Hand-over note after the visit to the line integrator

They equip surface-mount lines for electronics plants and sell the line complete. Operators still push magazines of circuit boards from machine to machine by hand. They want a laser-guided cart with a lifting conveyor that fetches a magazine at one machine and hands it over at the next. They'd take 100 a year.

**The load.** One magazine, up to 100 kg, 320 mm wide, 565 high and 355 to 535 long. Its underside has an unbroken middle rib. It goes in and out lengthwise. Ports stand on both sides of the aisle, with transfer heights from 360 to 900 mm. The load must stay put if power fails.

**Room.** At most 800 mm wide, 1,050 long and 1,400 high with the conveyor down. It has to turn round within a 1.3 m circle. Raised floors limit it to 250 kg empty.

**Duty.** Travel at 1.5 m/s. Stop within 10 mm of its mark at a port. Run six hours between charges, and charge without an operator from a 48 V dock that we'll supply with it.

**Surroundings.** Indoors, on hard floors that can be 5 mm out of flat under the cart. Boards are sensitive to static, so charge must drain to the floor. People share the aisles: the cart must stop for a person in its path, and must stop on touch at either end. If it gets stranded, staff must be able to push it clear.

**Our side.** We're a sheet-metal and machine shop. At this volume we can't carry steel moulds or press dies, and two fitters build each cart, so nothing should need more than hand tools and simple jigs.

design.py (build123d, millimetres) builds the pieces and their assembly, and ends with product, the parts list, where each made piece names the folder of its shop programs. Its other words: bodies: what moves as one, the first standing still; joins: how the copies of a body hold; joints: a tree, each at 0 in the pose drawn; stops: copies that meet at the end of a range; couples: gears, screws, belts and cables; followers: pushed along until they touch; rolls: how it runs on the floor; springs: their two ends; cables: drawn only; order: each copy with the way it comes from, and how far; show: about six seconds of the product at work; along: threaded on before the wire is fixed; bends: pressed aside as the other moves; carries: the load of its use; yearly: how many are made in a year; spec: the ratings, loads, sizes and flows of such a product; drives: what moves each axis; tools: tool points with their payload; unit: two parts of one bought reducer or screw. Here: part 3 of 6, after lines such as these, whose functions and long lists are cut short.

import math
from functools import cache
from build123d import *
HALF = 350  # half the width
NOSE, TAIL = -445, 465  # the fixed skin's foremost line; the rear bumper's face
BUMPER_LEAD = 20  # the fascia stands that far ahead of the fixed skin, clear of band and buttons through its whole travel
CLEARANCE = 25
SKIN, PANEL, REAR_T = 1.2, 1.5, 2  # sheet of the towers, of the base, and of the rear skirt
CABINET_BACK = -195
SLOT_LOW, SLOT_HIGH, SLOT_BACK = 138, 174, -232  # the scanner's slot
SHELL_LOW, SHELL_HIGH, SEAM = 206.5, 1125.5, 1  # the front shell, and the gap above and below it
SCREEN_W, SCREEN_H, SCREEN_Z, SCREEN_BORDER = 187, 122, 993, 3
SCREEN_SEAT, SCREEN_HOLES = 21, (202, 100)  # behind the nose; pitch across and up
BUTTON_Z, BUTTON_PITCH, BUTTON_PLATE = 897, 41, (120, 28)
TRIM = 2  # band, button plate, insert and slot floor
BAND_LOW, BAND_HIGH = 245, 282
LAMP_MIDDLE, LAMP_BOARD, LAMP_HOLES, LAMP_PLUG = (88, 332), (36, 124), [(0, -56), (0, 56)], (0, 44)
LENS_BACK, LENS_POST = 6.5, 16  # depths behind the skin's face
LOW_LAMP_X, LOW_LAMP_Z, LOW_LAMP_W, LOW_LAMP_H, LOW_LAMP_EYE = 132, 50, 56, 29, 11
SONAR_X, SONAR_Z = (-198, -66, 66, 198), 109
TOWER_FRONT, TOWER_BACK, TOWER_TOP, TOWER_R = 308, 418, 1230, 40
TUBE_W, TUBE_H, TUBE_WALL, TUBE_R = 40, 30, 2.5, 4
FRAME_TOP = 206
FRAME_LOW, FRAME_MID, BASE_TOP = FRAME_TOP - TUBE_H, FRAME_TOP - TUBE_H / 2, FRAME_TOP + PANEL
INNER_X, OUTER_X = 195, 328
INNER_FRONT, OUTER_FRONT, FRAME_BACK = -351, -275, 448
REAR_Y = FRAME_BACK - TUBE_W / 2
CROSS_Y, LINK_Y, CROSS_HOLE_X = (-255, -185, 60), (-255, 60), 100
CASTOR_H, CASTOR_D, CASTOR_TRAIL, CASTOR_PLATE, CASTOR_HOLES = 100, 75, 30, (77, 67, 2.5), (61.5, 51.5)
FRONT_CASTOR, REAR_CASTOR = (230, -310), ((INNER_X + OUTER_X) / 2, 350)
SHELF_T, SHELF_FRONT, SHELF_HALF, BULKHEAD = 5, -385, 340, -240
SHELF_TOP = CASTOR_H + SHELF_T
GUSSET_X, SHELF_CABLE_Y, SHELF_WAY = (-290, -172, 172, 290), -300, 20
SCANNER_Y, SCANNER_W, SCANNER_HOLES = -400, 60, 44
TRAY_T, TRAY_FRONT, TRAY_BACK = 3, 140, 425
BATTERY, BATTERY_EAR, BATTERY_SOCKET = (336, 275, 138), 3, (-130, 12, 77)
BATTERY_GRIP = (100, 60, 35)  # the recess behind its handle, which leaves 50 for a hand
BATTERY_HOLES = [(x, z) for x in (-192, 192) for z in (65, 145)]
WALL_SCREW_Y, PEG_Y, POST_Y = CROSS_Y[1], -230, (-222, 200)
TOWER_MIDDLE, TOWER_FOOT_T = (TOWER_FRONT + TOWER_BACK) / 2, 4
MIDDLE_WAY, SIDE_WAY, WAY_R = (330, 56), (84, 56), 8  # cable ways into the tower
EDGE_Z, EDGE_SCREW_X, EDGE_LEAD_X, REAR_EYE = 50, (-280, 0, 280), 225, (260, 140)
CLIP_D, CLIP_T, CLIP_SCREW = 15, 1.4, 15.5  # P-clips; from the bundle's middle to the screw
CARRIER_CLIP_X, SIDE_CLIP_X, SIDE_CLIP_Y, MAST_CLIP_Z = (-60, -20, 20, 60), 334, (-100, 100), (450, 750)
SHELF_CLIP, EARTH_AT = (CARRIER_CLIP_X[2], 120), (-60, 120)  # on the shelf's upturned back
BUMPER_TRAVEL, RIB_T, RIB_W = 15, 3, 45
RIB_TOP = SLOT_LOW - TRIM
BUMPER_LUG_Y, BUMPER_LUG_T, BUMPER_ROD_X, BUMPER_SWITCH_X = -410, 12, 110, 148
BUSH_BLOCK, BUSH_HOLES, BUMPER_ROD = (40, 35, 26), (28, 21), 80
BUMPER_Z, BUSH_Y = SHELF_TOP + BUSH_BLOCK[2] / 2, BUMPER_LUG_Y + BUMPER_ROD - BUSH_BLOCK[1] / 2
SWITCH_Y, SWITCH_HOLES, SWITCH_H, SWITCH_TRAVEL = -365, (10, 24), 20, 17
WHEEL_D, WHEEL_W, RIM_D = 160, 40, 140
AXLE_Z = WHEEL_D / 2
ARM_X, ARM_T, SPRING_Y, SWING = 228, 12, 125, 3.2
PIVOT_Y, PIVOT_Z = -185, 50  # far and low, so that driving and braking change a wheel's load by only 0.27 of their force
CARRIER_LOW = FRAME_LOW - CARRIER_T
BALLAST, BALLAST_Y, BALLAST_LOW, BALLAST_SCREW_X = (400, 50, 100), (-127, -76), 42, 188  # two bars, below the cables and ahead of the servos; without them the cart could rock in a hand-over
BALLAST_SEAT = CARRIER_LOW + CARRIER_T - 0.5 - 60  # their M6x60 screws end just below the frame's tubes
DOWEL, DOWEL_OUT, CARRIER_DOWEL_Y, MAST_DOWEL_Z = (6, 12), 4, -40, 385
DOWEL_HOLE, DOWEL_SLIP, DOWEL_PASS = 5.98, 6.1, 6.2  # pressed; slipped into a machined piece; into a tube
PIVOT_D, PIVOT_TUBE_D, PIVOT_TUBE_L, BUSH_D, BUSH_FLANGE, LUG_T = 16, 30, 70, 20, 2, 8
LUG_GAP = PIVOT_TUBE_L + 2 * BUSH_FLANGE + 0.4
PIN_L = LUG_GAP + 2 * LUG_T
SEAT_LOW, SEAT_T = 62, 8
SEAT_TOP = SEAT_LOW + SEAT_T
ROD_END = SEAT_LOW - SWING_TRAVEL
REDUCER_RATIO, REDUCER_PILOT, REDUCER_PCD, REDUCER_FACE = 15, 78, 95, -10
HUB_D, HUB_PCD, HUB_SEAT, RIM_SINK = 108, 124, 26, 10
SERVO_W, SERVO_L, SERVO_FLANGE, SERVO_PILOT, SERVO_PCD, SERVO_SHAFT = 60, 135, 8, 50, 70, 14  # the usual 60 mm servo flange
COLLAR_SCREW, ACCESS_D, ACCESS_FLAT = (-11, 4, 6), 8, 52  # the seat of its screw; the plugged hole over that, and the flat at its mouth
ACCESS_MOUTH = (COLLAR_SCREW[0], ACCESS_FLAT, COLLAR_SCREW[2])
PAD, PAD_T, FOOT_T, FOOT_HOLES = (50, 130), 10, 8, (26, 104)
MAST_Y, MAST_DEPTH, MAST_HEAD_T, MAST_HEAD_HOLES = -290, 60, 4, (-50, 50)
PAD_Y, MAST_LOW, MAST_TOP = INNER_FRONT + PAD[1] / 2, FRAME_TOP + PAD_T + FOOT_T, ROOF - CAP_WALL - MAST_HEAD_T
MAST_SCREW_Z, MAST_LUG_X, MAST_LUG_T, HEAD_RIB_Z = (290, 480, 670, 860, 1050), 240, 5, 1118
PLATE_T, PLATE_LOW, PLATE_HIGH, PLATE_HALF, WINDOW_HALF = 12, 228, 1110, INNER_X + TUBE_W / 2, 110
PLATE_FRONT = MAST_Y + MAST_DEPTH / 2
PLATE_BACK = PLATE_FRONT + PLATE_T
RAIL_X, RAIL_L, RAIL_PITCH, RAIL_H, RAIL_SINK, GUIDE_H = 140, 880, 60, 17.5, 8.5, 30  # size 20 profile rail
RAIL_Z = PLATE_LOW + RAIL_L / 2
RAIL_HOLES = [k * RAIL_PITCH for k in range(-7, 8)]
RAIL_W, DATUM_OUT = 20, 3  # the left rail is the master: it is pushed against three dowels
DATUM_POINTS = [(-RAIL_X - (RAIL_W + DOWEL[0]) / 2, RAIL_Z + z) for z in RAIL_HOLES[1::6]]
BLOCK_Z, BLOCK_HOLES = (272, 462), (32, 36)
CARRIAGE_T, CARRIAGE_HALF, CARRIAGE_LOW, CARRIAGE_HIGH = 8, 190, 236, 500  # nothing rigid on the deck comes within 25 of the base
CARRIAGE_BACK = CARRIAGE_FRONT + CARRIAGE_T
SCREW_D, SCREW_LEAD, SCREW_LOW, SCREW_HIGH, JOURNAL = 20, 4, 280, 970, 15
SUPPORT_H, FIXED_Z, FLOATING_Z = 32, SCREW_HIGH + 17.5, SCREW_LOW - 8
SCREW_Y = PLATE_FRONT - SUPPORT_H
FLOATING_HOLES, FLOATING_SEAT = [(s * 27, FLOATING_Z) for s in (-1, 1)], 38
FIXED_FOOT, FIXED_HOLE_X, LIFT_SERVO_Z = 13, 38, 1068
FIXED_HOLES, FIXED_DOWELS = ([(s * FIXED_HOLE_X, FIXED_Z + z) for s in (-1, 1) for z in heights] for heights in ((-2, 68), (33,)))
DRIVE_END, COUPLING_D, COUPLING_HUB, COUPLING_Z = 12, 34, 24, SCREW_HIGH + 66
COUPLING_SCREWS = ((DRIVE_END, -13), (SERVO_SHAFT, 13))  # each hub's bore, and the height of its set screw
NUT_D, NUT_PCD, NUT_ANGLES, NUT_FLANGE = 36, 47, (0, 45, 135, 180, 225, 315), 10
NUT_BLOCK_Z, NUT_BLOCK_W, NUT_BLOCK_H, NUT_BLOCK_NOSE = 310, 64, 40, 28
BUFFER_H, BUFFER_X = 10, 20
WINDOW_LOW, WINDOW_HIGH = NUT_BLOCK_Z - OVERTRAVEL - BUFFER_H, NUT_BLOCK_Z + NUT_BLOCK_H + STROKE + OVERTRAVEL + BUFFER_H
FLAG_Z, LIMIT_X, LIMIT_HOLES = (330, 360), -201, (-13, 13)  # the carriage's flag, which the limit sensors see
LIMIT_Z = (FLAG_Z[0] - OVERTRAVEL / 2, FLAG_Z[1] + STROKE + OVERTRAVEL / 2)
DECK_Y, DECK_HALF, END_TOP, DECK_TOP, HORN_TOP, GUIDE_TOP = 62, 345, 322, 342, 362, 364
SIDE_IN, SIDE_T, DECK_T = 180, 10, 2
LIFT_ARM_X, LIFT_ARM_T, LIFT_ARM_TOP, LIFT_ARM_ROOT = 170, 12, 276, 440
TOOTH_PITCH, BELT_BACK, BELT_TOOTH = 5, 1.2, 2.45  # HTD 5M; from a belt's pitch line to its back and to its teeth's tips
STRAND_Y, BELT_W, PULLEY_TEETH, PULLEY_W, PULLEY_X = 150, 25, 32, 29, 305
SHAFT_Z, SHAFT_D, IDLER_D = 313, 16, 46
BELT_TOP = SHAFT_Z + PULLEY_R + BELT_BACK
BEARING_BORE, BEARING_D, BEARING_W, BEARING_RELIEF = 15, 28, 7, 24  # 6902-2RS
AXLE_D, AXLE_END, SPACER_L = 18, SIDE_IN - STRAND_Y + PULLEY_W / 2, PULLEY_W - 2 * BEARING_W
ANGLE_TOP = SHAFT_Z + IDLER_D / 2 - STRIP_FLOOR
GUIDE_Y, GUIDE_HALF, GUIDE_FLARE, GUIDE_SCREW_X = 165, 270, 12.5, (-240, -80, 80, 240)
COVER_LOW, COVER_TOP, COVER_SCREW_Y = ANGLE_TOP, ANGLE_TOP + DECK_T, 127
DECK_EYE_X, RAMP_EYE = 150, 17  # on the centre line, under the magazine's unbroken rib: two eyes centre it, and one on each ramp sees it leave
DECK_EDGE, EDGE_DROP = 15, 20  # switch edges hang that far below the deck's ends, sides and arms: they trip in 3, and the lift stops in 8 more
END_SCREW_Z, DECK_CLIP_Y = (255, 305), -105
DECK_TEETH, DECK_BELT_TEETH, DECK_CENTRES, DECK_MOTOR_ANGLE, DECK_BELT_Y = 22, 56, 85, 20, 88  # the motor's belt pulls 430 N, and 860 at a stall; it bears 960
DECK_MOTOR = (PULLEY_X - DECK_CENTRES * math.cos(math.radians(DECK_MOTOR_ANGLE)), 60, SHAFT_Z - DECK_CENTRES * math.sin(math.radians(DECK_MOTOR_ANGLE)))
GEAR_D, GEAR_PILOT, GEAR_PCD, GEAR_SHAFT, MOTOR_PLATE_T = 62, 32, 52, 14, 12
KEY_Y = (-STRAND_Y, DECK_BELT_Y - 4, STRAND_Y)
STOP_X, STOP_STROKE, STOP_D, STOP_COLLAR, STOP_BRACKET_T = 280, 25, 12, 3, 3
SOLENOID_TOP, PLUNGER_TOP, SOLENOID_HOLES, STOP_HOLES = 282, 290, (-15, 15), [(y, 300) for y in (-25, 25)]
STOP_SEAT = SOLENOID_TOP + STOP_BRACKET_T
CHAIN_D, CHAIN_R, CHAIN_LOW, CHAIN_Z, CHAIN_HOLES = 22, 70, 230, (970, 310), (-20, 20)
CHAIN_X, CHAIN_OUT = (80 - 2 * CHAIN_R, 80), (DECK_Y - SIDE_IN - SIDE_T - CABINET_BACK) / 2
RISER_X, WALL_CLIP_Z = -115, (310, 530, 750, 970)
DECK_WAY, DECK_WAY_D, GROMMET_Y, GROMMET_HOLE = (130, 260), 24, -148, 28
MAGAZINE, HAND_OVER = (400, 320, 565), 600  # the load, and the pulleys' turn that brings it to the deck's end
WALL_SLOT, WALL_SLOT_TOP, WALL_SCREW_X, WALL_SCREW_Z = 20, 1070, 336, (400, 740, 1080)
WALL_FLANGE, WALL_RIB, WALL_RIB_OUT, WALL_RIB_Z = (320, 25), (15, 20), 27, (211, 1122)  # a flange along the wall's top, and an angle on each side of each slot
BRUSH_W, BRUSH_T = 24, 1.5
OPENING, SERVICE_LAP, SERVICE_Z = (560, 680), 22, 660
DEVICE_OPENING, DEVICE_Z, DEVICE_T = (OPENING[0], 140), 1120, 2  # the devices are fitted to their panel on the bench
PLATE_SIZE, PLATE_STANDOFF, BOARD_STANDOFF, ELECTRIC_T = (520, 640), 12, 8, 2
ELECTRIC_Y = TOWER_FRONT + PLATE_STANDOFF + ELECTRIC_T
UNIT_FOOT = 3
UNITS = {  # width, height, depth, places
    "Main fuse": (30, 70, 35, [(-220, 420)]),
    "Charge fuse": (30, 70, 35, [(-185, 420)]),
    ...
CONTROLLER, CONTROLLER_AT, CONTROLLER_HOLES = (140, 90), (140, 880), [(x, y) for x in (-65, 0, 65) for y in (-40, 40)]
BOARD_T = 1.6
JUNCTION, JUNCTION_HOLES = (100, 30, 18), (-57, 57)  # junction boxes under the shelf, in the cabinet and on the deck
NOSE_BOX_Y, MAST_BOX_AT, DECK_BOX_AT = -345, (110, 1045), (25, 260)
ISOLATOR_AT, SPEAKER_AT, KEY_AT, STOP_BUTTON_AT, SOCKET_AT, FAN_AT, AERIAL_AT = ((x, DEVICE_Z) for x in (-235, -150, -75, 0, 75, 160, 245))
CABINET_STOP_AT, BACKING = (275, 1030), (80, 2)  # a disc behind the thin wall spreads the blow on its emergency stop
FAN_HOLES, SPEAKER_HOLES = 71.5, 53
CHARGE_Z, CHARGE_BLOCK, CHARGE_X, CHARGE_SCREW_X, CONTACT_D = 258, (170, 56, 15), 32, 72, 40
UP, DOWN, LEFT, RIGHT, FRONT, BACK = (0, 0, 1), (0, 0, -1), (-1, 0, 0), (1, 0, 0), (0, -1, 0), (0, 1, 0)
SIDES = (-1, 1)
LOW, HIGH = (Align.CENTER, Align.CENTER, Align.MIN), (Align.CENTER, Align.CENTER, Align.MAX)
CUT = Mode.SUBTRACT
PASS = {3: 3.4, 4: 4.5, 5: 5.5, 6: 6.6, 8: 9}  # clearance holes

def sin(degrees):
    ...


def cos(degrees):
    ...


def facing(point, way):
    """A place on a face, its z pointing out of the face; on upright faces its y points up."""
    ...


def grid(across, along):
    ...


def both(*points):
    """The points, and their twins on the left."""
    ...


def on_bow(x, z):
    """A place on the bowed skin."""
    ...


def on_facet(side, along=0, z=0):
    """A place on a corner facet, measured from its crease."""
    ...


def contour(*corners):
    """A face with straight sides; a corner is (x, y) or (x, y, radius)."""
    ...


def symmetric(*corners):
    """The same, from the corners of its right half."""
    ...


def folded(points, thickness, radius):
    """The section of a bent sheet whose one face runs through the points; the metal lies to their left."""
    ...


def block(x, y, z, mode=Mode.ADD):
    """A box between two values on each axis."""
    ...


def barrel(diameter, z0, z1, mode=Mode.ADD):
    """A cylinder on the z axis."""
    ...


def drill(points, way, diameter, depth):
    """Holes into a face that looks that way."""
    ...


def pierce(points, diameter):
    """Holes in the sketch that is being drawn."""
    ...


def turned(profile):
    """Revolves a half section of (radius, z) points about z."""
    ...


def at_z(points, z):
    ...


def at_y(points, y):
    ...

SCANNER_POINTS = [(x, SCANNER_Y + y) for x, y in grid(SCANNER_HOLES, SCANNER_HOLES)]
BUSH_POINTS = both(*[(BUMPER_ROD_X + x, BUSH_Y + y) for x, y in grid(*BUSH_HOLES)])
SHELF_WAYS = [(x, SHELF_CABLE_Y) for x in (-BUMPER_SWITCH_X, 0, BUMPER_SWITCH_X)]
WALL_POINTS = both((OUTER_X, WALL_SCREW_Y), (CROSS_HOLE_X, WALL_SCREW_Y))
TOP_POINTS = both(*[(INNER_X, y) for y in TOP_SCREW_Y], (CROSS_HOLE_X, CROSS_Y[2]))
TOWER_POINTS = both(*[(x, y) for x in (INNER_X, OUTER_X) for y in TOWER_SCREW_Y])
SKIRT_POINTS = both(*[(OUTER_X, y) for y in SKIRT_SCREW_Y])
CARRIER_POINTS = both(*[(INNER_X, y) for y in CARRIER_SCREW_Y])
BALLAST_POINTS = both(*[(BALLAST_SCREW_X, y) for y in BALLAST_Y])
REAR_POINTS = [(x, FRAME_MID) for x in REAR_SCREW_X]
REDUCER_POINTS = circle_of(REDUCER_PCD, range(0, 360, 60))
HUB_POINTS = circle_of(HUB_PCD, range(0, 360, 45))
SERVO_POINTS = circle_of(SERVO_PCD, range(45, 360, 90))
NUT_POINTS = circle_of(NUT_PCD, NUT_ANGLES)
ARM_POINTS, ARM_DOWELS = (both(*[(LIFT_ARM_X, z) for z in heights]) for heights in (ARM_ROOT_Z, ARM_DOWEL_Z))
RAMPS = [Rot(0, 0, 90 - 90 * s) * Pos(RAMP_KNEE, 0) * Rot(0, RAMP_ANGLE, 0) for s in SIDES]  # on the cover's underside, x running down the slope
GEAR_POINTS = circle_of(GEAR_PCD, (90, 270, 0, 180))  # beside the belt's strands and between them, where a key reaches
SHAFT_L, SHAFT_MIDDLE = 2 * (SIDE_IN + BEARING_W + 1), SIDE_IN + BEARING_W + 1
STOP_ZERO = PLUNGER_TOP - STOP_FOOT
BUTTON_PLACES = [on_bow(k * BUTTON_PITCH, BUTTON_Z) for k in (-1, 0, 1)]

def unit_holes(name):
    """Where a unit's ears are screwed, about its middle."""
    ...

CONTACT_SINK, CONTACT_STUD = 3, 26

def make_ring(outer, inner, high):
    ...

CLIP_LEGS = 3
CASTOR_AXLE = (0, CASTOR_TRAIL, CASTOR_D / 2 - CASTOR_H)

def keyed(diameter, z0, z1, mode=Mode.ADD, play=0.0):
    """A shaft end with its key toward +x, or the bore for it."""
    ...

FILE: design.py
@cache
def make_ball_bush():
    with BuildPart() as part:
        Box(*BUSH_BLOCK, align=LOW)
        chamfer(part.edges().filter_by(Axis.Y).group_by(Axis.Z)[-1], 5)
        drill([(0, BUSH_BLOCK[1] / 2, BUSH_BLOCK[2] / 2)], BACK, 10, BUSH_BLOCK[1])
        drill(at_z(grid(*BUSH_HOLES), 0), DOWN, 5, 12)
    return part.part


def rail_section(play):
    w, waist = RAIL_W / 2 + play, 7.3 + play
    return Plane.XY * symmetric((w, -play), (w, 8), (waist, 10), (waist, 12), (w, 14), (w, RAIL_H + play))


@cache
def make_rail():
    with BuildPart() as part:
        extrude(rail_section(0), RAIL_L / 2, both=True)
        with Locations(*[facing((0, RAIL_H, z), BACK) for z in RAIL_HOLES]):
            CounterBoreHole(3, 4.75, RAIL_SINK)
    return part.part


@cache
def make_rail_block():
    with BuildPart() as part:
        block((-22, 22), (4.6, GUIDE_H), (-25.25, 25.25))
        block((-21.3, 21.3), (4.6, GUIDE_H - 1.3), (-38.75, 38.75))  # end caps with wipers
        extrude(rail_section(0.15), 40, both=True, mode=CUT)
        drill(at_y(grid(*BLOCK_HOLES), GUIDE_H), BACK, 5, 7)
    return part.part


SCREW_L = SCREW_HIGH - SCREW_LOW


def make_ball_screw():
    with BuildPart() as part:
        barrel(JOURNAL, -13, SCREW_L + 40)
        barrel(SCREW_D, 0, SCREW_L)
        keyed(DRIVE_END, SCREW_L + 40, SCREW_L + 64)
    return part.part


def make_ball_nut():
    with BuildPart() as part:
        with BuildSketch():
            Circle(29)
            Rectangle(58, 44, mode=Mode.INTERSECT)
            pierce(NUT_POINTS, PASS[6])
        extrude(amount=-NUT_FLANGE)
        barrel(NUT_D, 0, NUT_BLOCK_H - 1)
        barrel(SCREW_D + 0.4, -NUT_FLANGE, NUT_BLOCK_H, CUT)
    return part.part


def make_fixed_support():
    """One casting, its foot toward +y, holds the screw's bearings and the servo in line; its front is open to the coupling."""
    low, top, half = -13.5, LIFT_SERVO_Z - FIXED_Z, SERVO_W / 2
    with BuildPart() as part:
        block((-46, 46), (SUPPORT_H - FIXED_FOOT, SUPPORT_H), (low, top))
        block((-half, half), (-half, SUPPORT_H), (low, top))
        block((-22, 22), (-half, SUPPORT_H - FIXED_FOOT), (-low, top - 14), CUT)
        barrel(22.1, low, -low, CUT)
        barrel(28.1, -9.05, 9.05, CUT)
        barrel(SERVO_PILOT + 0.05, top - 14, top, CUT)
        drill(at_z(SERVO_POINTS, top), UP, 5, 14)
        drill([(x, SUPPORT_H, z - FIXED_Z) for x, z in FIXED_HOLES], BACK, PASS[8], FIXED_FOOT)
        drill([(x, SUPPORT_H, z - FIXED_Z) for x, z in FIXED_DOWELS], BACK, DOWEL_SLIP, FIXED_FOOT)
    return part.part


def make_lift_coupling():
    """Its jaws interlock, so it holds even without its spider."""
    with BuildPart() as part:
        barrel(COUPLING_D - 1, -1, 1)
        for (bore, z), s in zip(COUPLING_SCREWS, SIDES):
            low, high = sorted((s, s * (COUPLING_HUB + 1)))
            barrel(COUPLING_D, low, high)
            keyed(bore, low, high, CUT, 0.3)
            drill([(0, -COUPLING_D / 2, z)], FRONT, 4, COUPLING_D / 2)
    return part.part


def make_fixed_support_race():
    """The paired angular-contact bearings' inner rings, with their collars and lock nut."""
    with BuildPart() as part:
        barrel(22, -17.5, 14.5)
        barrel(28, -9, 9)
        block((-11, 11), (-11, 11), (14.5, 22.5))
        barrel(JOURNAL, -18, 23, CUT)
    return part.part


def make_floating_support():
    with BuildPart() as part:
        shoulder = SUPPORT_H - FLOATING_SEAT
        extrude(symmetric((35, SUPPORT_H), (35, shoulder), (20, shoulder), (20, -20)), 10, both=True)
        with Locations(*[facing((x, shoulder, 0), FRONT) for x, _ in FLOATING_HOLES]):
            CounterBoreHole(PASS[5] / 2, 4.75, 6.5)
        barrel(32.02, -2, 10, CUT)  # the bearing floats in it
        barrel(26, -10, 0, CUT)
    return part.part


@cache
def make_bearing_ring(bore, outside, wide, outer):
    between = bore + 0.32 * (outside - bore)
    return make_ring(outside, between + 0.3, wide) if outer else make_ring(between, bore, wide)


@cache
def make_buffer():
    with BuildPart() as part:
        barrel(15, 0, BUFFER_H)
        barrel(5, -10, 0)
    return part.part


def belt_point(teeth, centres, s, out=0.0):
    """The point s along a toothed belt's pitch line and that far outside it; the driving pulley is on the origin, the driven one toward +x."""
    r1, r2 = (n * TOOTH_PITCH / math.tau for n in teeth)
    a = math.asin((r1 - r2) / centres)
    run, wrap = centres * math.cos(a), r2 * (math.pi - 2 * a)
    if s < run:
        return (r1 + out) * math.sin(a) + s * math.cos(a), (r1 + out) * math.cos(a) - s * math.sin(a)
    if s < run + wrap:
        t = math.pi / 2 - a - (s - run) / r2
        return centres + (r2 + out) * math.cos(t), (r2 + out) * math.sin(t)
    if s < 2 * run + wrap:
        s -= run + wrap
        return centres + (r2 + out) * math.sin(a) - s * math.cos(a), -(r2 + out) * math.cos(a) - s * math.sin(a)
    t = a - math.pi / 2 - (s - 2 * run - wrap) / r1
    return (r1 + out) * math.cos(t), (r1 + out) * math.sin(t)


def groove_angles(teeth, centres, count):
    """The angles at which a belt's teeth lie in its two pulleys."""
    x1, y1 = belt_point(teeth, centres, (count - 2.5) * TOOTH_PITCH)
    x2, y2 = belt_point(teeth, centres, (math.ceil(centres / TOOTH_PITCH) + 2.5) * TOOTH_PITCH)
    return math.degrees(math.atan2(y1, x1)), math.degrees(math.atan2(y2, x2 - centres))


DECK_BELT = ((DECK_TEETH, DECK_TEETH), DECK_CENTRES, DECK_BELT_TEETH)
CONVEYOR_BELT = ((PULLEY_TEETH, PULLEY_TEETH), 2 * PULLEY_X, PULLEY_TEETH + 4 * PULLEY_X // TOOTH_PITCH)


@cache
def make_toothed_belt(teeth, centres, count):
    tooth = [(-1.5, -0.6), (-1.2, -1.7), (-0.55, -BELT_TOOTH), (0.55, -BELT_TOOTH), (1.2, -1.7), (1.5, -0.6)]
    r1, r2 = (n * TOOTH_PITCH / math.tau + BELT_BACK for n in teeth)
    a = math.asin((r1 - r2) / centres)
    p, q = (r1 * math.sin(a), r1 * math.cos(a)), (centres + r2 * math.sin(a), r2 * math.cos(a))
    with BuildPart() as part:
        with BuildSketch():
            with BuildLine():
                Line(p, q)
                ThreePointArc(q, (centres + r2, 0), (q[0], -q[1]))
                Line((q[0], -q[1]), (p[0], -p[1]))
                ThreePointArc((p[0], -p[1]), (-r1, 0), p)
            make_face()
            Polygon(*[belt_point(teeth, centres, (k + 0.5) * TOOTH_PITCH + s, out) for k in range(count) for s, out in tooth], align=None, mode=CUT)
        extrude(amount=BELT_W / 2, both=True)
    return part.part


HUB_Z = -BELT_W / 2 - 6.5  # a toothed pulley's set screw, below the middle of its belt


@cache
def make_toothed_pulley(teeth, bore, angle, flange=0):
    tips, half = teeth * TOOTH_PITCH / math.pi - 1.14, BELT_W / 2 + 1
    with BuildPart() as part:
        with BuildSketch():
            Circle(tips / 2)
            with PolarLocations(tips / 2, teeth, angle):
                RectangleRounded(4.3, 3.2, 1.4, mode=CUT)
        extrude(amount=half if flange else half + 1.5, both=True)
        if flange:
            barrel(tips + 2 * flange, half, half + 1.5)
            barrel(tips + 2 * flange, -half - 1.5, -half)
        barrel(28, HUB_Z - 4, -half - 1.5)
        keyed(bore, HUB_Z - 4, half + 1.5, CUT, 0.3)
        drill([(0, 14, HUB_Z)], BACK, 4, 14)
    return part.part


def make_gearmotor_case():
    with BuildPart() as part:
        bore = GEAR_SHAFT / 2 + 0.1
        turned([(bore, 3), (GEAR_PILOT / 2, 3), (GEAR_PILOT / 2, 0), (GEAR_D / 2, 0), (GEAR_D / 2, -62), (29, -62), (29, -132), (26, -136), (0, -136), (0, -30.2), (10.1, -30.2), (10.1, -9.8), (bore, -9.8)])
        drill(at_z(GEAR_POINTS, 0), UP, 5, 11)
    return part.part


def make_gearmotor_shaft():
    with BuildPart() as part:
        keyed(GEAR_SHAFT, -10, 51)
        barrel(20, -30, -10)
    return part.part


@cache
def make_solenoid():
    deep = SOLENOID_TOP - CARRIAGE_LOW
    with BuildPart() as part:
        barrel(38, -deep, 0)
        barrel(12.2, 4 - deep, 0, CUT)
        drill([(0, y, 0) for y in SOLENOID_HOLES], UP, 4, 8)
    return part.part


@cache
def make_plunger():
    with BuildPart() as part:
        barrel(12, CARRIAGE_LOW + 4 + STOP_STROKE - PLUNGER_TOP, 0)
        drill([(0, 0, 0)], UP, 5, 10)
    return part.part


def make_magazine():
    """The load: a rack for 50 circuit boards."""
    long, wide, high = MAGAZINE
    with BuildPart() as part:
        for z in (0, high - 18):
            with BuildSketch(Plane.XY.offset(z)):
                RectangleRounded(long, wide, 8)
                with GridLocations(120, 130, 3, 2):
                    RectangleRounded(80, 90, 10, mode=CUT)
            extrude(amount=18)
        with GridLocations(long - 24, wide - 24, 2, 2):  # corner posts
            Box(16, 16, high, align=LOW)
        for s in SIDES:  # side walls, slotted at 10 mm pitch
            block((20 - long / 2, long / 2 - 20), (s * 122, s * 132), (18, high - 18))
            with Locations(*[(0, s * 122, 38 + 10 * k) for k in range(50)]):
                Box(long, 7, 3, mode=CUT)
    return part.part


# ---- Bought electrics
def make_battery():
    wide, long, high = BATTERY
    with BuildPart() as part:
        block((-wide / 2, wide / 2), (-long, 0), (0, high))
        fillet(part.edges().filter_by(Axis.Y), 3)
        block((-204, 204), (0, BATTERY_EAR), (22, 132))  # face plate
        drill([(x, BATTERY_EAR, z - CLEARANCE - TRAY_T) for x, z in BATTERY_HOLES], BACK, PASS[6], BATTERY_EAR)
        across, up, deep = BATTERY_GRIP
        block((-across / 2, across / 2), (-deep, BATTERY_EAR), (77 - up / 2, 77 + up / 2), CUT)
        extrude(Pos(0, 0, 70) * folded([(60, BATTERY_EAR), (60, 20), (-60, 20), (-60, BATTERY_EAR)], 5, 3), 14)  # handle
        x, y, z = BATTERY_SOCKET
        block((x, x + 50), (BATTERY_EAR, y + 7), (z - 15, z + 15))  # socket for power and data, entered from the left
    return part.part


def make_scanner():
    with BuildPart() as part:
        with BuildSketch():
            RectangleRounded(SCANNER_W, SCANNER_W, 6)
        extrude(amount=SLOT_LOW - SHELF_TOP)
        turned([(0, 30), (27, 30), (27, 38), (24, 70), (26, 70), (26, 84, 3), (0, 84)])  # the window, and the head above it
        drill(at_z(grid(SCANNER_HOLES, SCANNER_HOLES), 0), DOWN, 4, 9)
    return part.part


@cache
def make_sonar():
    with BuildPart() as part:
        turned([(0, -28), (8, -28), (8, 0), (9.5, 0), (9.5, 1), (8.5, 2), (7, 2), (7, 1.6), (0, 1.6)])
    return part.part


@cache
def make_photo_eye():
    with BuildPart() as part:
        turned([(0, -26), (6, -26), (6, 0), (7, 0), (7, 1), (6.5, 1.5), (0, 1.5)])
    return part.part


SWITCH_NOSE, SWITCH_TAIL = -24, 30


@cache
def make_bumper_switch():
    with BuildPart() as part:
        block((-8, 8), (SWITCH_NOSE, SWITCH_TAIL), (0, SWITCH_H))
        drill([(0, SWITCH_NOSE, BUMPER_Z - SHELF_TOP)], FRONT, 6.1, 7 + SWITCH_TRAVEL)
        drill([(0, y, SWITCH_H) for y in SWITCH_HOLES], UP, PASS[4], SWITCH_H)
    return part.part


@cache
def make_switch_plunger():
    with BuildPart() as part:
        barrel(6, 0, SWITCH_Y + SWITCH_NOSE + 7 - BUMPER_LUG_Y)
    return part.part


@cache
def make_limit_sensor():
    with BuildPart() as part:
        with BuildSketch():
            Rectangle(14, 40)
            with Locations(*[(0, y) for y in LIMIT_HOLES]):  # slots, to set where it trips
                SlotCenterToCenter(4, PASS[4], rotation=90, mode=CUT)
        extrude(amount=6)
        block((-7, 7), (-6, 6), (6, GUIDE_H - 2))
    return part.part


def make_screen():
    with BuildPart() as part:
        Box(SCREEN_W - 2 * SCREEN_BORDER - 0.8, SCREEN_H - 2 * SCREEN_BORDER - 0.8, SCREEN_SEAT - 7.5, align=LOW)  # glass
        Box(SCREEN_HOLES[0] + 10, SCREEN_H + 10, 1.5, align=HIGH)
        Box(SCREEN_W, SCREEN_H, 28, align=HIGH)
        drill(at_z(grid(*SCREEN_HOLES), 0), UP, PASS[3], 1.5)
    return part.part


@cache
def make_push_button():
    with BuildPart() as part:
        turned([(0, -30), (8, -30), (8, -16), (9.5, -16), (9.5, 0), (11, 0), (11, 1), (10, 2), (7.6, 2), (7.6, 1), (7.2, 1), (7.2, 2.3), (0, 2.3)])
    return part.part


@cache
def make_stop_button_body():
    with BuildPart() as part:
        turned([(0, -45), (10, -45), (10, -13), (11, -13), (11, 0), (15, 0), (15, 9), (6.1, 9), (6.1, -2), (0, -2)])
    return part.part


@cache
def make_stop_button_head():
    with BuildPart() as part:
        turned([(0, 3), (6, 3), (6, 16), (20, 18), (20, 30, 8), (0, 33)])
    return part.part


def make_isolator():
    with BuildPart() as part:
        turned([(0, -40), (10, -40), (10, -13), (11, -13), (11, 0), (26, 0), (26, 8), (18, 12), (0, 12)])
        block((-5, 5), (-22, 22), (8, 30))  # handle
    return part.part


def make_key_switch():
    with BuildPart() as part:
        turned([(0, -45), (10, -45), (10, -13), (11, -13), (11, 0), (15, 0), (15, 7.5), (13.5, 9), (9.5, 9), (9.5, 10), (0, 10)])
        block((-1.5, 1.5), (10, 12.7), (-1.6, 0))  # lug
        block((-1, 1), (-4, 4), (4, 10), CUT)
    return part.part


def make_charge_socket():
    with BuildPart() as part:
        turned([(0, -28), (10, -28), (10, -13), (11, -13), (11, 0), (14, 0), (14, 3), (12, 3), (12, 5), (13.5, 5), (13.5, 16, 2), (0, 16)])
    return part.part


def make_aerial():
    with BuildPart() as part:
        turned([(0, -14), (6, -14), (6, 0), (24, 0), (24, 16, 9), (0, 16)])
    return part.part


def make_fan():
    with BuildPart() as part:
        with BuildSketch():
            RectangleRounded(80, 80, 4)
            pierce([(0, 0)], 76)
            pierce(grid(FAN_HOLES, FAN_HOLES), 4)
            Circle(17)
            with PolarLocations(27, 7):
                Rectangle(25, 3, rotation=20)
        extrude(amount=-25)
    return part.part


def make_speaker():
    with BuildPart() as part:
        with BuildSketch():
            RectangleRounded(64, 64, 5)
            pierce(grid(SPEAKER_HOLES, SPEAKER_HOLES), 4)
        extrude(amount=-7)
        turned([(0, -7), (28, -7), (17, -18), (17, -28), (0, -28)])
        Cone(8, 26, 6, align=HIGH, mode=CUT)
    return part.part


def make_switch_edge():
    deep = TAIL - FRAME_BACK - REAR_T
    with BuildPart() as part:
        extrude(Plane.YZ * contour((0, -15), (deep, -15, 10), (deep, 15, 10), (0, 15)), HALF - 10, both=True)
        drill([(x, 0, 0) for x in EDGE_SCREW_X], FRONT, 5, 9)
        with Locations(facing((EDGE_LEAD_X, 0, 0), FRONT)):  # the lead's sleeve
            barrel(7.6, 0, REAR_T + 1)
    return part.part


EDGE_LENGTHS = 2 * (SIDE_IN + SIDE_T), 2 * (DECK_HALF - DECK_T - DECK_EDGE - 1), 60  # under an end, a side and an arm


@cache
def make_deck_edge(length):
    with BuildPart() as part:
        extrude(Plane.XZ * symmetric((DECK_EDGE / 2, -EDGE_DROP, 6), (DECK_EDGE / 2, 0)), length / 2, both=True)
    return part.part


@cache
def make_brush_strip():
    """Its bristles meet those of its twin in the middle of the slot, and are parted by the arm."""
    low, arm = WALL_RIB_Z[0], LIFT_ARM_T / 2
    with BuildPart() as part:
        extrude(Plane.XZ * contour((0, low), (BRUSH_W, low), (BRUSH_W, WALL_SLOT_TOP), (0, WALL_SLOT_TOP),
                                   (0, LIFT_ARM_ROOT + 12), (arm, LIFT_ARM_ROOT + 1), (arm, CARRIAGE_LOW - 1), (0, CARRIAGE_LOW - 12)), BRUSH_T / 2, both=True)
    return part.part


@cache
def make_chain_bracket():
    with BuildPart() as part:
        Box(52, 20, UNIT_FOOT, align=LOW)
        Box(14, 20, CHAIN_OUT, align=LOW)
        with Locations(facing((0, 0, CHAIN_OUT), BACK)):
            Cylinder(CHAIN_D / 2 + 4, 20)
            Cylinder(CHAIN_D / 2 + 0.5, 20, mode=CUT)
        drill([(x, 0, UNIT_FOOT) for x in CHAIN_HOLES], UP, PASS[4], UNIT_FOOT)
    return part.part


@cache
def make_grommet(hole, sheet, blind=False):
    r, lip = hole / 2, hole / 20
    with BuildPart() as part:
        turned([(r - 3, -2), (r + lip, -2), (r + lip, 0), (r, 0), (r, sheet), (r + 3, sheet), (r + 3, sheet + 2), (r - 3, sheet + 2)])
        if blind:
            barrel(hole, sheet + 1, sheet + 2)
    return part.part


@cache
def make_edging(wide, deep):  # lines a cable way
    with BuildPart() as part:
        for lip, low, high in ((1.5, -2, 0), (0, 0, PANEL), (3, PANEL, PANEL + 2)):
            with BuildSketch(Plane.XY.offset(low)) as layer:
                RectangleRounded(wide + 2 * lip, deep + 2 * lip, WAY_R + lip)
                RectangleRounded(wide - 4, deep - 4, WAY_R - 2, mode=CUT)
            extrude(layer.sketch, high - low)
    return part.part


@cache
def make_junction_box():
    with BuildPart() as part:
        Box(JUNCTION[0] + 26, JUNCTION[1], UNIT_FOOT, align=LOW)
        Box(*JUNCTION[:2], JUNCTION[2] - 4, align=LOW)
        with GridLocations(16, 14, 6, 2):  # M8 sockets
            barrel(10, 0, JUNCTION[2])
        drill([(x, 0, UNIT_FOOT) for x in JUNCTION_HOLES], UP, PASS[4], UNIT_FOOT)
    return part.part


@cache
def make_unit(name):
    """A boxed unit on the electrical plate: two screwed ears, cooling fins on the large ones and a plug on its face."""
    wide, high, deep, _ = UNITS[name]
    with BuildPart() as part:
        Box(wide, high + 26, UNIT_FOOT, align=LOW)
        Box(wide, high, deep - 8, align=LOW)
        block((4 - wide / 2, wide / 2 - 4), (3 - high / 2, 17 - high / 2), (0, deep))  # plug
        if high > 60 and wide > 60:
            with Locations((0, 11, deep - 8)):
                with GridLocations(10, 1, wide // 10, 1):
                    Box(2.5, high - 26, 8, align=LOW)
        drill(at_z(unit_holes(name), UNIT_FOOT), UP, PASS[4], UNIT_FOOT)
    return part.part


# ---- Where each piece lies. Left and right are as seen from the front; of a pair, the left one comes first.
HALF_TURN, OVER = Rot(0, 0, 180), Rot(180, 0, 0)

DECK, BUMPER = Pos(0, DECK_Y), Pos(0, -BUMPER_LEAD)
WHEELS = [facing((s * (ARM_X + ARM_T / 2), 0, AXLE_Z), (s, 0, 0)) for s in SIDES]
CASTORS = [Pos(x, y, CASTOR_H) for x, y in both(FRONT_CASTOR) + both(REAR_CASTOR)]
LIFT_SERVO, COUPLING = Pos(0, SCREW_Y, LIFT_SERVO_Z) * OVER, Pos(0, SCREW_Y, COUPLING_Z)
DECK_DRIVE = DECK * Plane((DECK_MOTOR[0], DECK_BELT_Y, DECK_MOTOR[2]), (cos(DECK_MOTOR_ANGLE), 0, sin(DECK_MOTOR_ANGLE)), BACK).location
SHAFT = DECK_DRIVE * Pos(DECK_CENTRES, 0, -DECK_BELT_Y)
AXLE = DECK * facing((-PULLEY_X, 0, SHAFT_Z), BACK)
GEARMOTOR = DECK_DRIVE * Pos(0, 0, DECK_MOTOR[1] - DECK_BELT_Y)
DECK_SIDES = [DECK * turn * Pos(0, SIDE_IN, ANGLE_TOP) for turn in (HALF_TURN, Location())]
STRANDS = [Pos(0, 0, s * STRAND_Y - PULLEY_W / 2) for s in SIDES]
SONARS = [BUMPER * on_bow(x, SONAR_Z) for x in SONAR_X]
LOW_LAMPS = [BUMPER * on_bow(s * LOW_LAMP_X, LOW_LAMP_Z + LOW_LAMP_EYE) for s in SIDES]
CORNER_LAMPS = [on_facet(s, *LAMP_MIDDLE) for s in SIDES]
SCREEN = on_bow(0, SCREEN_Z) * Pos(0, 0, -SCREEN_SEAT)
CHARGER = facing((0, TOWER_BACK, CHARGE_Z), BACK)
TOOTHED = [(DECK_DRIVE * OVER, GEAR_SHAFT), (DECK_DRIVE * Pos(DECK_CENTRES, 0), SHAFT_D)]  # the motor's pulley has its hub outward
BEHIND_LENS, BEHIND_BOW = Pos(0, 0, -LENS_POST - BOARD_T), Pos(0, 0, -SKIN - 0.1) * OVER


def pair(x, y=0, z=0):
    return [Pos(s * x, y, z) for s in SIDES]


def turned_pair(x, y=0, z=0):
    return [Pos(-x, y, z) * HALF_TURN, Pos(x, y, z)]


def faces(points, way):
    return [facing(p, way) for p in points]


def on(places, points):
    return [place * Pos(*p) for place in places for p in points]


def under(places, points):
    return [place * OVER for place in on(places, points)]


def on_tower(point, y=TOWER_BACK):
    return facing((point[0], y, point[1]), BACK)


def on_panel(point):
    return on_tower(point, TOWER_BACK + DEVICE_T)


STOP_BUTTONS = [on_tower(CABINET_STOP_AT, CABINET_BACK), on_panel(STOP_BUTTON_AT)]
COVER = DECK * Pos(0, 0, COVER_LOW)
DECK_EYES = on([COVER], both((DECK_EYE_X, 0, DECK_T))) + on([COVER * ramp for ramp in RAMPS], [(RAMP_EYE, 0, DECK_T)])
REAR_EYES = faces(at_y(both(REAR_EYE), FRAME_BACK + REAR_T), BACK)
ACROSS = Rot(0, 0, 90)
MAST_CLIP_Y = PLATE_BACK - PLATE_T / 2 - CLIP_SCREW
CLIPS = {
    "carrier": faces([(x, CROSS_Y[2], CARRIER_LOW) for x in CARRIER_CLIP_X], DOWN),
    "shelf": [on_tower(SHELF_CLIP, BULKHEAD + SHELF_T)],
    "side": [facing((s * SIDE_CLIP_X, y, FRAME_LOW), DOWN) * Rot(0, 0, 90 + 90 * s) for s in SIDES for y in SIDE_CLIP_Y],
    "mast": [facing((s * PLATE_HALF, MAST_CLIP_Y, z), (s, 0, 0)) * Rot(0, 0, 90 - 90 * s) for s in SIDES for z in MAST_CLIP_Z],
    "wall": [on_tower((RISER_X, z), CABINET_BACK) * HALF_TURN for z in WALL_CLIP_Z],
    "deck": [place * ACROSS for place in pair(LIFT_ARM_X, DECK_Y + DECK_CLIP_Y, LIFT_ARM_TOP)],
}

AT = {
    "Outer tube": pair(OUTER_X, 0, FRAME_MID),
    "Inner tube": pair(INNER_X, 0, FRAME_MID),
    "Cross tube": [Pos(0, y, FRAME_MID) * ACROSS for y in CROSS_Y],
    "Link tube": [place * ACROSS for y in LINK_Y for place in pair(REAR_CASTOR[0], y, FRAME_MID)],
    "Rear tube": [Pos(0, REAR_Y, FRAME_MID) * ACROSS],
    "Front shelf": [Pos(0, 0, CASTOR_H)],
    "Shelf gusset": [Pos(x, BULKHEAD, SHELF_TOP) for x in GUSSET_X],
    "Skirt post": [place for y in POST_Y for place in turned_pair(OUTER_X, y, FRAME_LOW)],
    "Castor bracket": CASTORS[2:],
    "Battery tray": [Pos(0, 0, CLEARANCE)],
    "Mast pad": pair(INNER_X, PAD_Y, FRAME_TOP),
    "Castor plate": CASTORS,
    "Castor fork": CASTORS,
    "Castor wheel": [place * facing(CASTOR_AXLE, RIGHT) for place in CASTORS],
    "Drive carrier": [Pos(0, 0, CARRIER_LOW)],
    "Ballast bar": [Pos(0, y, BALLAST_LOW) for y in BALLAST_Y],
    "Ballast sleeve": [Pos(x, y, BALLAST_LOW + BALLAST[2]) for x, y in BALLAST_POINTS],
    "Pivot lug": [Pos(s * ARM_X + k * (LUG_GAP + LUG_T) / 2, PIVOT_Y, PIVOT_Z) for s in SIDES for k in SIDES],
    "Swing arm": pair(ARM_X, 0, AXLE_Z),
    "Spring seat": pair(ARM_X, SPRING_Y, SEAT_LOW),
    "Pivot tube": faces([(s * ARM_X - PIVOT_TUBE_L / 2, PIVOT_Y, PIVOT_Z) for s in SIDES], RIGHT),
    "Pivot bush": [facing((s * ARM_X + k * PIVOT_TUBE_L / 2, PIVOT_Y, PIVOT_Z), (k, 0, 0)) for s in SIDES for k in SIDES],
    "Pivot pin": [facing((s * (ARM_X - PIN_L / 2), PIVOT_Y, PIVOT_Z), (s, 0, 0)) for s in SIDES],
    "Spring rod": pair(ARM_X, SPRING_Y, ROD_END),
    "Wheel spring": pair(ARM_X, SPRING_Y, SEAT_TOP),
    "Reducer flange": WHEELS,
    "Reducer hub": WHEELS,
    "Reducer input": WHEELS,
    "Reducer plug": [wheel * facing(ACCESS_MOUTH, BACK) for wheel in WHEELS],
    "Servo case": [*on(WHEELS, [(0, 0, REDUCER_FACE)]), LIFT_SERVO],
    "Servo rotor": [*on(WHEELS, [(0, 0, REDUCER_FACE)]), LIFT_SERVO],
    "Rim": on(WHEELS, [(0, 0, HUB_SEAT)]),
    "Tread": on(WHEELS, [(0, 0, HUB_SEAT)]),
    "Battery": [Pos(0, TRAY_BACK, CLEARANCE + TRAY_T)],
    "Laser scanner": [Pos(0, SCANNER_Y, SHELF_TOP)],
    "Fascia": [BUMPER * Pos(0, 0, CLEARANCE)],
    "Fascia rib": [BUMPER * Pos(0, 0, RIB_TOP - RIB_T)],
    "Bumper lug": turned_pair(BUMPER_ROD_X, BUMPER_LUG_Y - BUMPER_LUG_T / 2, BUMPER_Z),
    "Slot floor": [BUMPER * Pos(0, 0, RIB_TOP)],
    "Insert": [BUMPER * Pos(0, 0, CLEARANCE)],
    "Low lens": LOW_LAMPS,
    "Low lamp board": [place * BEHIND_LENS for place in LOW_LAMPS],
    "Photoelectric eye": on(LOW_LAMPS, [(0, 0, -1)]) + DECK_EYES + REAR_EYES,
    "Eye nut": under(LOW_LAMPS, [(0, 0, -LENS_BACK)]) + under(DECK_EYES, [(0, 0, -DECK_T)]) + under(REAR_EYES, [(0, 0, -REAR_T)]),
    "Ultrasonic sensor": SONARS,
    "Sensor nut": [place * BEHIND_BOW for place in SONARS],
    "Ball bush": pair(BUMPER_ROD_X, BUSH_Y, SHELF_TOP),
    "Shoulder screw": faces(both((BUMPER_ROD_X, BUMPER_LUG_Y - 13, BUMPER_Z)), BACK),
    "Bumper spring": faces(both((BUMPER_ROD_X, BUMPER_LUG_Y, BUMPER_Z)), BACK),
    "Bumper switch": pair(BUMPER_SWITCH_X, SWITCH_Y, SHELF_TOP),
    "Switch plunger": faces(both((BUMPER_SWITCH_X, BUMPER_LUG_Y, BUMPER_Z)), BACK),
    "Junction box": [facing((0, NOSE_BOX_Y, CASTOR_H), DOWN), facing((MAST_BOX_AT[0], PLATE_FRONT, MAST_BOX_AT[1]), FRONT), DECK * facing((DECK_BOX_AT[0], -SIDE_IN, DECK_BOX_AT[1]), BACK)],
    "Slot strip": [Pos(0, 0, SLOT_HIGH)],
    "Slot ceiling": [Pos(0, 0, SLOT_HIGH)],
    "Base top": [Pos(0, 0, FRAME_TOP)],
    "Left skirt": [Pos(-HALF, 0, CLEARANCE)],
    "Right skirt": [Pos(HALF, 0, CLEARANCE)],
    "Rear skirt": [Pos(0, FRAME_BACK)],
    "Switch edge": [Pos(0, FRAME_BACK + REAR_T, EDGE_Z)],
    "Mast foot": pair(INNER_X, PAD_Y, FRAME_TOP + PAD_T),
    "Upright": pair(INNER_X, MAST_Y, MAST_LOW),
    "Mast head": pair(INNER_X, MAST_Y, MAST_TOP),
    "Mast lug": turned_pair(MAST_LUG_X, MAST_Y, HEAD_RIB_Z),
    "Lift plate": [Pos(0, PLATE_BACK)],
    "Rail": pair(RAIL_X, PLATE_BACK, RAIL_Z),
    "Rail block": [place for z in BLOCK_Z for place in pair(RAIL_X, PLATE_BACK, z)],
    "Buffer": faces(both((BUFFER_X, PLATE_BACK - PLATE_T / 2, WINDOW_LOW)), UP) + faces(both((BUFFER_X, PLATE_BACK - PLATE_T / 2, WINDOW_HIGH)), DOWN),
    "Ball screw": [Pos(0, SCREW_Y, SCREW_LOW)],
    "Ball nut": [Pos(0, SCREW_Y, NUT_BLOCK_Z)],
    "Nut block": [Pos(0, SCREW_Y, NUT_BLOCK_Z)],
    "Fixed support": [Pos(0, SCREW_Y, FIXED_Z)],
    "Fixed support race": [Pos(0, SCREW_Y, FIXED_Z)],
    "Floating support": [Pos(0, SCREW_Y, FLOATING_Z)],
    "Screw bearing inner": [Pos(0, SCREW_Y, SCREW_LOW - 9)],
    "Screw bearing outer": [Pos(0, SCREW_Y, SCREW_LOW - 9)],
    "Lift coupling": [COUPLING],
    "Limit sensor": [on_tower((LIMIT_X, z), PLATE_BACK) for z in LIMIT_Z],
    "Carriage plate": [Pos(0, CARRIAGE_BACK)],
    "Lift arm": pair(LIFT_ARM_X, DECK_Y),
    "Front side plate": [DECK * Pos(0, -SIDE_IN)],
    "Rear side plate": [DECK * Pos(0, SIDE_IN)],
    "Belt angle": DECK_SIDES,
    "Wear strip": DECK_SIDES,
    "Side guide": [DECK * turn * Pos(0, GUIDE_Y, DECK_TOP) for turn in (HALF_TURN, Location())],
    "Deck end": turned_pair(DECK_HALF, DECK_Y),
    "Deck edge": pair(DECK_HALF - DECK_T - DECK_EDGE / 2, DECK_Y, CARRIAGE_LOW),
    "Deck side edge": [DECK * Pos(0, s * (SIDE_IN + SIDE_T - DECK_EDGE / 2), CARRIAGE_LOW) * ACROSS for s in SIDES],
    "Arm edge": pair(LIFT_ARM_X, DECK_Y - SIDE_IN - SIDE_T - 1 - EDGE_LENGTHS[2] / 2, CARRIAGE_LOW),
    "Deck cover": [COVER],
    "Drive shaft": [SHAFT * Pos(0, 0, -SHAFT_MIDDLE)],
    "Shaft key": [SHAFT * Pos(0, 0, y) for y in KEY_Y],
    "Drive pulley": [SHAFT * Pos(0, 0, s * STRAND_Y) for s in SIDES],
    "Shaft pulley": [TOOTHED[1][0]],
    "Gearmotor pulley": [TOOTHED[0][0]],
    "Deck belt": [DECK_DRIVE],
    "Gearmotor case": [GEARMOTOR],
    "Gearmotor shaft": [GEARMOTOR],
    "Deck motor plate": [DECK * Pos(DECK_MOTOR)],
    "Idler axle": [AXLE * Pos(0, 0, -SIDE_IN)],
    "Idler pulley": [AXLE * place for place in STRANDS],
    "Idler spacer": on([AXLE], [(0, 0, -SIDE_IN), (0, 0, SIDE_IN - SPACER_L), *[(0, 0, s * STRAND_Y - SPACER_L / 2) for s in SIDES]]),
    "Bearing inner": (BEARINGS := on([SHAFT], [(0, 0, -SIDE_IN - BEARING_W), (0, 0, SIDE_IN)]) + on([AXLE * place for place in STRANDS], [(0, 0, 0), (0, 0, PULLEY_W - BEARING_W)])),
    "Bearing outer": BEARINGS,
    "Conveyor belt": [AXLE * Pos(0, 0, s * STRAND_Y) * HALF_TURN for s in SIDES],
    "Stop bracket": turned_pair(STOP_X, DECK_Y, SOLENOID_TOP),
    "Solenoid": pair(STOP_X, DECK_Y, SOLENOID_TOP),
    "Plunger": pair(STOP_X, DECK_Y, PLUNGER_TOP),
    "Stop pin": pair(STOP_X, DECK_Y, STOP_ZERO),
    "Stop spring": pair(STOP_X, DECK_Y, STOP_SEAT),
    "Front shell": [Pos(0, 0, SHELL_LOW)],
    "Shell foot rib": [Pos(0, 0, FRAME_TOP)],
    "Shell head rib": [Pos(0, 0, HEAD_RIB_Z)],
    "Band": [Pos(0, 0, BAND_LOW)],
    "Left corner lens": CORNER_LAMPS[:1],
    "Right corner lens": CORNER_LAMPS[1:],
    "Corner lamp board": [place * BEHIND_LENS for place in CORNER_LAMPS],
    "Button plate": [Pos(0, 0, BUTTON_Z)],
    "Push button": on(BUTTON_PLACES, [(0, 0, TRIM)]),
    "Button nut": [place * Pos(0, 0, -0.03) * BEHIND_BOW for place in BUTTON_PLACES],
    "Screen bezel": [on_bow(0, SCREEN_Z)],
    "Touchscreen": [SCREEN],
    "Cap": [Pos(0, 0, SHELL_HIGH + SEAM)],
    "Back wall": [Pos(0, CABINET_BACK)],
    "Wall rib": [Pos(s * LIFT_ARM_X + k * WALL_RIB_OUT, CABINET_BACK, sum(WALL_RIB_Z) / 2) * Rot(0, 90 - 90 * k, 0) for s in SIDES for k in SIDES],
    "Brush strip": [Pos(s * LIFT_ARM_X, CABINET_BACK + BRUSH_T / 2) * turn for s in SIDES for turn in (HALF_TURN, Location())],
    "Chain bracket": [on_tower((CHAIN_X[0], CHAIN_Z[0]), CABINET_BACK), DECK * facing((CHAIN_X[1], -SIDE_IN - SIDE_T, CHAIN_Z[1]), FRONT)],
    "Top grommet": [Pos(RISER_X, GROMMET_Y, FRAME_TOP)],
    "Blind grommet": [Pos(x, y, FRAME_TOP) for x, y in CARRIER_POINTS],
    "Middle edging": [Pos(0, TOWER_MIDDLE, FRAME_TOP)],
    "Side edging": pair(REAR_CASTOR[0], TOWER_MIDDLE, FRAME_TOP),
    "Shelf grommet": [Pos(*way, CASTOR_H) for way in SHELF_WAYS],
    "Tube plug": faces(both((OUTER_X, OUTER_FRONT, FRAME_MID), (INNER_X, INNER_FRONT, FRAME_MID)), FRONT),
    "Magazine": [Pos(0, DECK_Y, BELT_TOP)],
    "Emergency stop body": STOP_BUTTONS,
    "Emergency stop head": STOP_BUTTONS,
    "Switch backing": under(STOP_BUTTONS[:1], [(0, 0, -SKIN)]),
    "Panel nut": under(STOP_BUTTONS[:1], [(0, 0, -SKIN - BACKING[1])]) + faces(at_y([STOP_BUTTON_AT, ISOLATOR_AT, KEY_AT, SOCKET_AT], TOWER_BACK), FRONT),
    "Tower wrap": [Pos(0, TOWER_FRONT, BASE_TOP)],
    "Tower front": [Pos(0, TOWER_FRONT)],
    "Tower back": [Pos(0, TOWER_BACK)],
    "Tower foot": turned_pair(REAR_CASTOR[0], TOWER_MIDDLE, BASE_TOP),
    "Service cover": [Pos(0, TOWER_BACK, SERVICE_Z)],
    "Device panel": [Pos(0, TOWER_BACK)],
    "Isolator": [on_panel(ISOLATOR_AT)],
    "Key switch": [on_panel(KEY_AT)],
    "Charge socket": [on_panel(SOCKET_AT)],
    "Aerial": [on_panel(AERIAL_AT)],
    "Aerial nut": faces(at_y([AERIAL_AT], TOWER_BACK), FRONT),
    "Fan": [on_tower(FAN_AT)],
    "Speaker": [on_tower(SPEAKER_AT)],
    "Charge block": [CHARGER],
    "Charge contact": on([CHARGER], both((CHARGE_X, 0, CHARGE_BLOCK[2] - CONTACT_SINK - CONTACT_STUD))),
    "Electrical plate": [Pos(0, ELECTRIC_Y)],
    "Controller board": [on_tower(CONTROLLER_AT, ELECTRIC_Y - ELECTRIC_T + BOARD_STANDOFF)],
    **{name: [on_tower(middle, ELECTRIC_Y) for middle in unit[3]] for name, unit in UNITS.items()},
}

# Each set of fasteners: the piece, and its places; a screw's z points out of its head.
# Screws in the running gear, bumper, lift and conveyor, the set screws and the stop pins go in with medium threadlocker, which the joins leave out
WHEEL_SETS = lambda name, piece, places: {f"{side} {name}": (piece, places([wheel])) for side, wheel in zip(("left", "right"), WHEELS)}
PIN_ENDS = [place * OVER for place in AT["Pivot pin"]]
ROD_ENDS = [place * OVER for place in AT["Spring rod"]]
END_FACES = [place * facing((DECK_T, 0, 0), RIGHT) for place in AT["Deck end"]]
GEAR_SLOTS = on([GEARMOTOR], at_z(GEAR_POINTS, MOTOR_PLATE_T))
AXLE_SLOTS = under([AXLE], [(0, 0, -SIDE_IN - SIDE_T)]) + on([AXLE], [(0, 0, SIDE_IN + SIDE_T)])
EARTH = [on_tower(EARTH_AT, BULKHEAD + SHELF_T)]
SETS = {
    "frame nuts": ("Rivet nut M5", faces(at_z(TOP_POINTS + SKIRT_POINTS + WALL_POINTS + TOWER_POINTS + both((OUTER_X, PEG_Y)), FRAME_TOP), UP) + faces(at_y(REAR_POINTS, FRAME_BACK), BACK) + on(CLIPS["side"], [(CLIP_SCREW, 0, 0)])),
    **{f"{name} clips": ("Cable clip", places) for name, places in CLIPS.items()},
    **{f"{name} clip screws": (f"Button screw M5x{length}", on(CLIPS[name], [(CLIP_SCREW, 0, CLIP_LEGS)])) for name, length in (("carrier", 8), ("shelf", 8), ("side", 12), ("mast", 12), ("wall", 8), ("deck", 12))},
    "carrier dowels": ("Dowel", pair(INNER_X, CARRIER_DOWEL_Y, FRAME_LOW + DOWEL_OUT - DOWEL[1])),
    "mast dowels": ("Dowel", faces(at_y(both((INNER_X, MAST_DOWEL_Z)) + FIXED_DOWELS, PLATE_FRONT - DOWEL_OUT), BACK)),
    "rail dowels": ("Dowel", faces(at_y(DATUM_POINTS, PLATE_BACK + DATUM_OUT), FRONT)),
    "arm dowels": ("Dowel", faces(at_y(ARM_DOWELS, CARRIAGE_BACK + DOWEL_OUT), FRONT)),
    "earth washer": ("Washer M5", EARTH),
    "earth": ("Button screw M5x8", on(EARTH, [(0, 0, 1)])),
    "castors": ("Cap screw M8x20", under(CASTORS, at_z(grid(*CASTOR_HOLES), -CASTOR_PLATE[2]))),
    "castor nuts": ("Lock nut M8", on(CASTORS, at_z(grid(*CASTOR_HOLES), SHELF_T))),
    **WHEEL_SETS("reducer", "Cap screw M6x20", lambda wheel: under(wheel, at_z(REDUCER_POINTS, -ARM_T))),
    **WHEEL_SETS("servo", "Cap screw M5x20", lambda wheel: under(wheel, at_z(SERVO_POINTS, REDUCER_FACE - SERVO_FLANGE))),
    **WHEEL_SETS("rim", "Cap screw M6x40", lambda wheel: on(wheel, at_z(HUB_POINTS, HUB_SEAT + WHEEL_W - RIM_SINK))),
    "pin washers": ("Large washer M8", PIN_ENDS),
    "pins": ("Cap screw M8x16", on(PIN_ENDS, [(0, 0, 2)])),
    "rod washers": ("Large washer M8", ROD_ENDS),
    "rod tips": ("Cap screw M8x16", on(ROD_ENDS, [(0, 0, 2)])),
    "rod heads": ("Cap screw M8x20", pair(ARM_X, SPRING_Y, FRAME_LOW)),
    "carrier": ("Cap screw M8x12", faces(at_z(CARRIER_POINTS, FRAME_LOW + TUBE_WALL), UP)),
    "ballast": ("Cap screw M6x60", faces(at_z(BALLAST_POINTS, BALLAST_SEAT), DOWN)),
    "tray nuts": ("Clinch nut M6", faces(at_y(BATTERY_HOLES, TRAY_BACK - TRAY_T), FRONT)),
    "battery": ("Cap screw M6x12", faces(at_y(BATTERY_HOLES, TRAY_BACK + BATTERY_EAR), BACK)),
    "scanner": ("Cap screw M4x12", faces(at_z(SCANNER_POINTS, CASTOR_H), DOWN)),
    **WHEEL_SETS("collar", "Cap screw M4x12", lambda wheel: [wheel[0] * facing(COLLAR_SCREW, BACK)]),
    "ball bushes": ("Cap screw M5x14", faces(at_z(BUSH_POINTS, CASTOR_H), DOWN)),
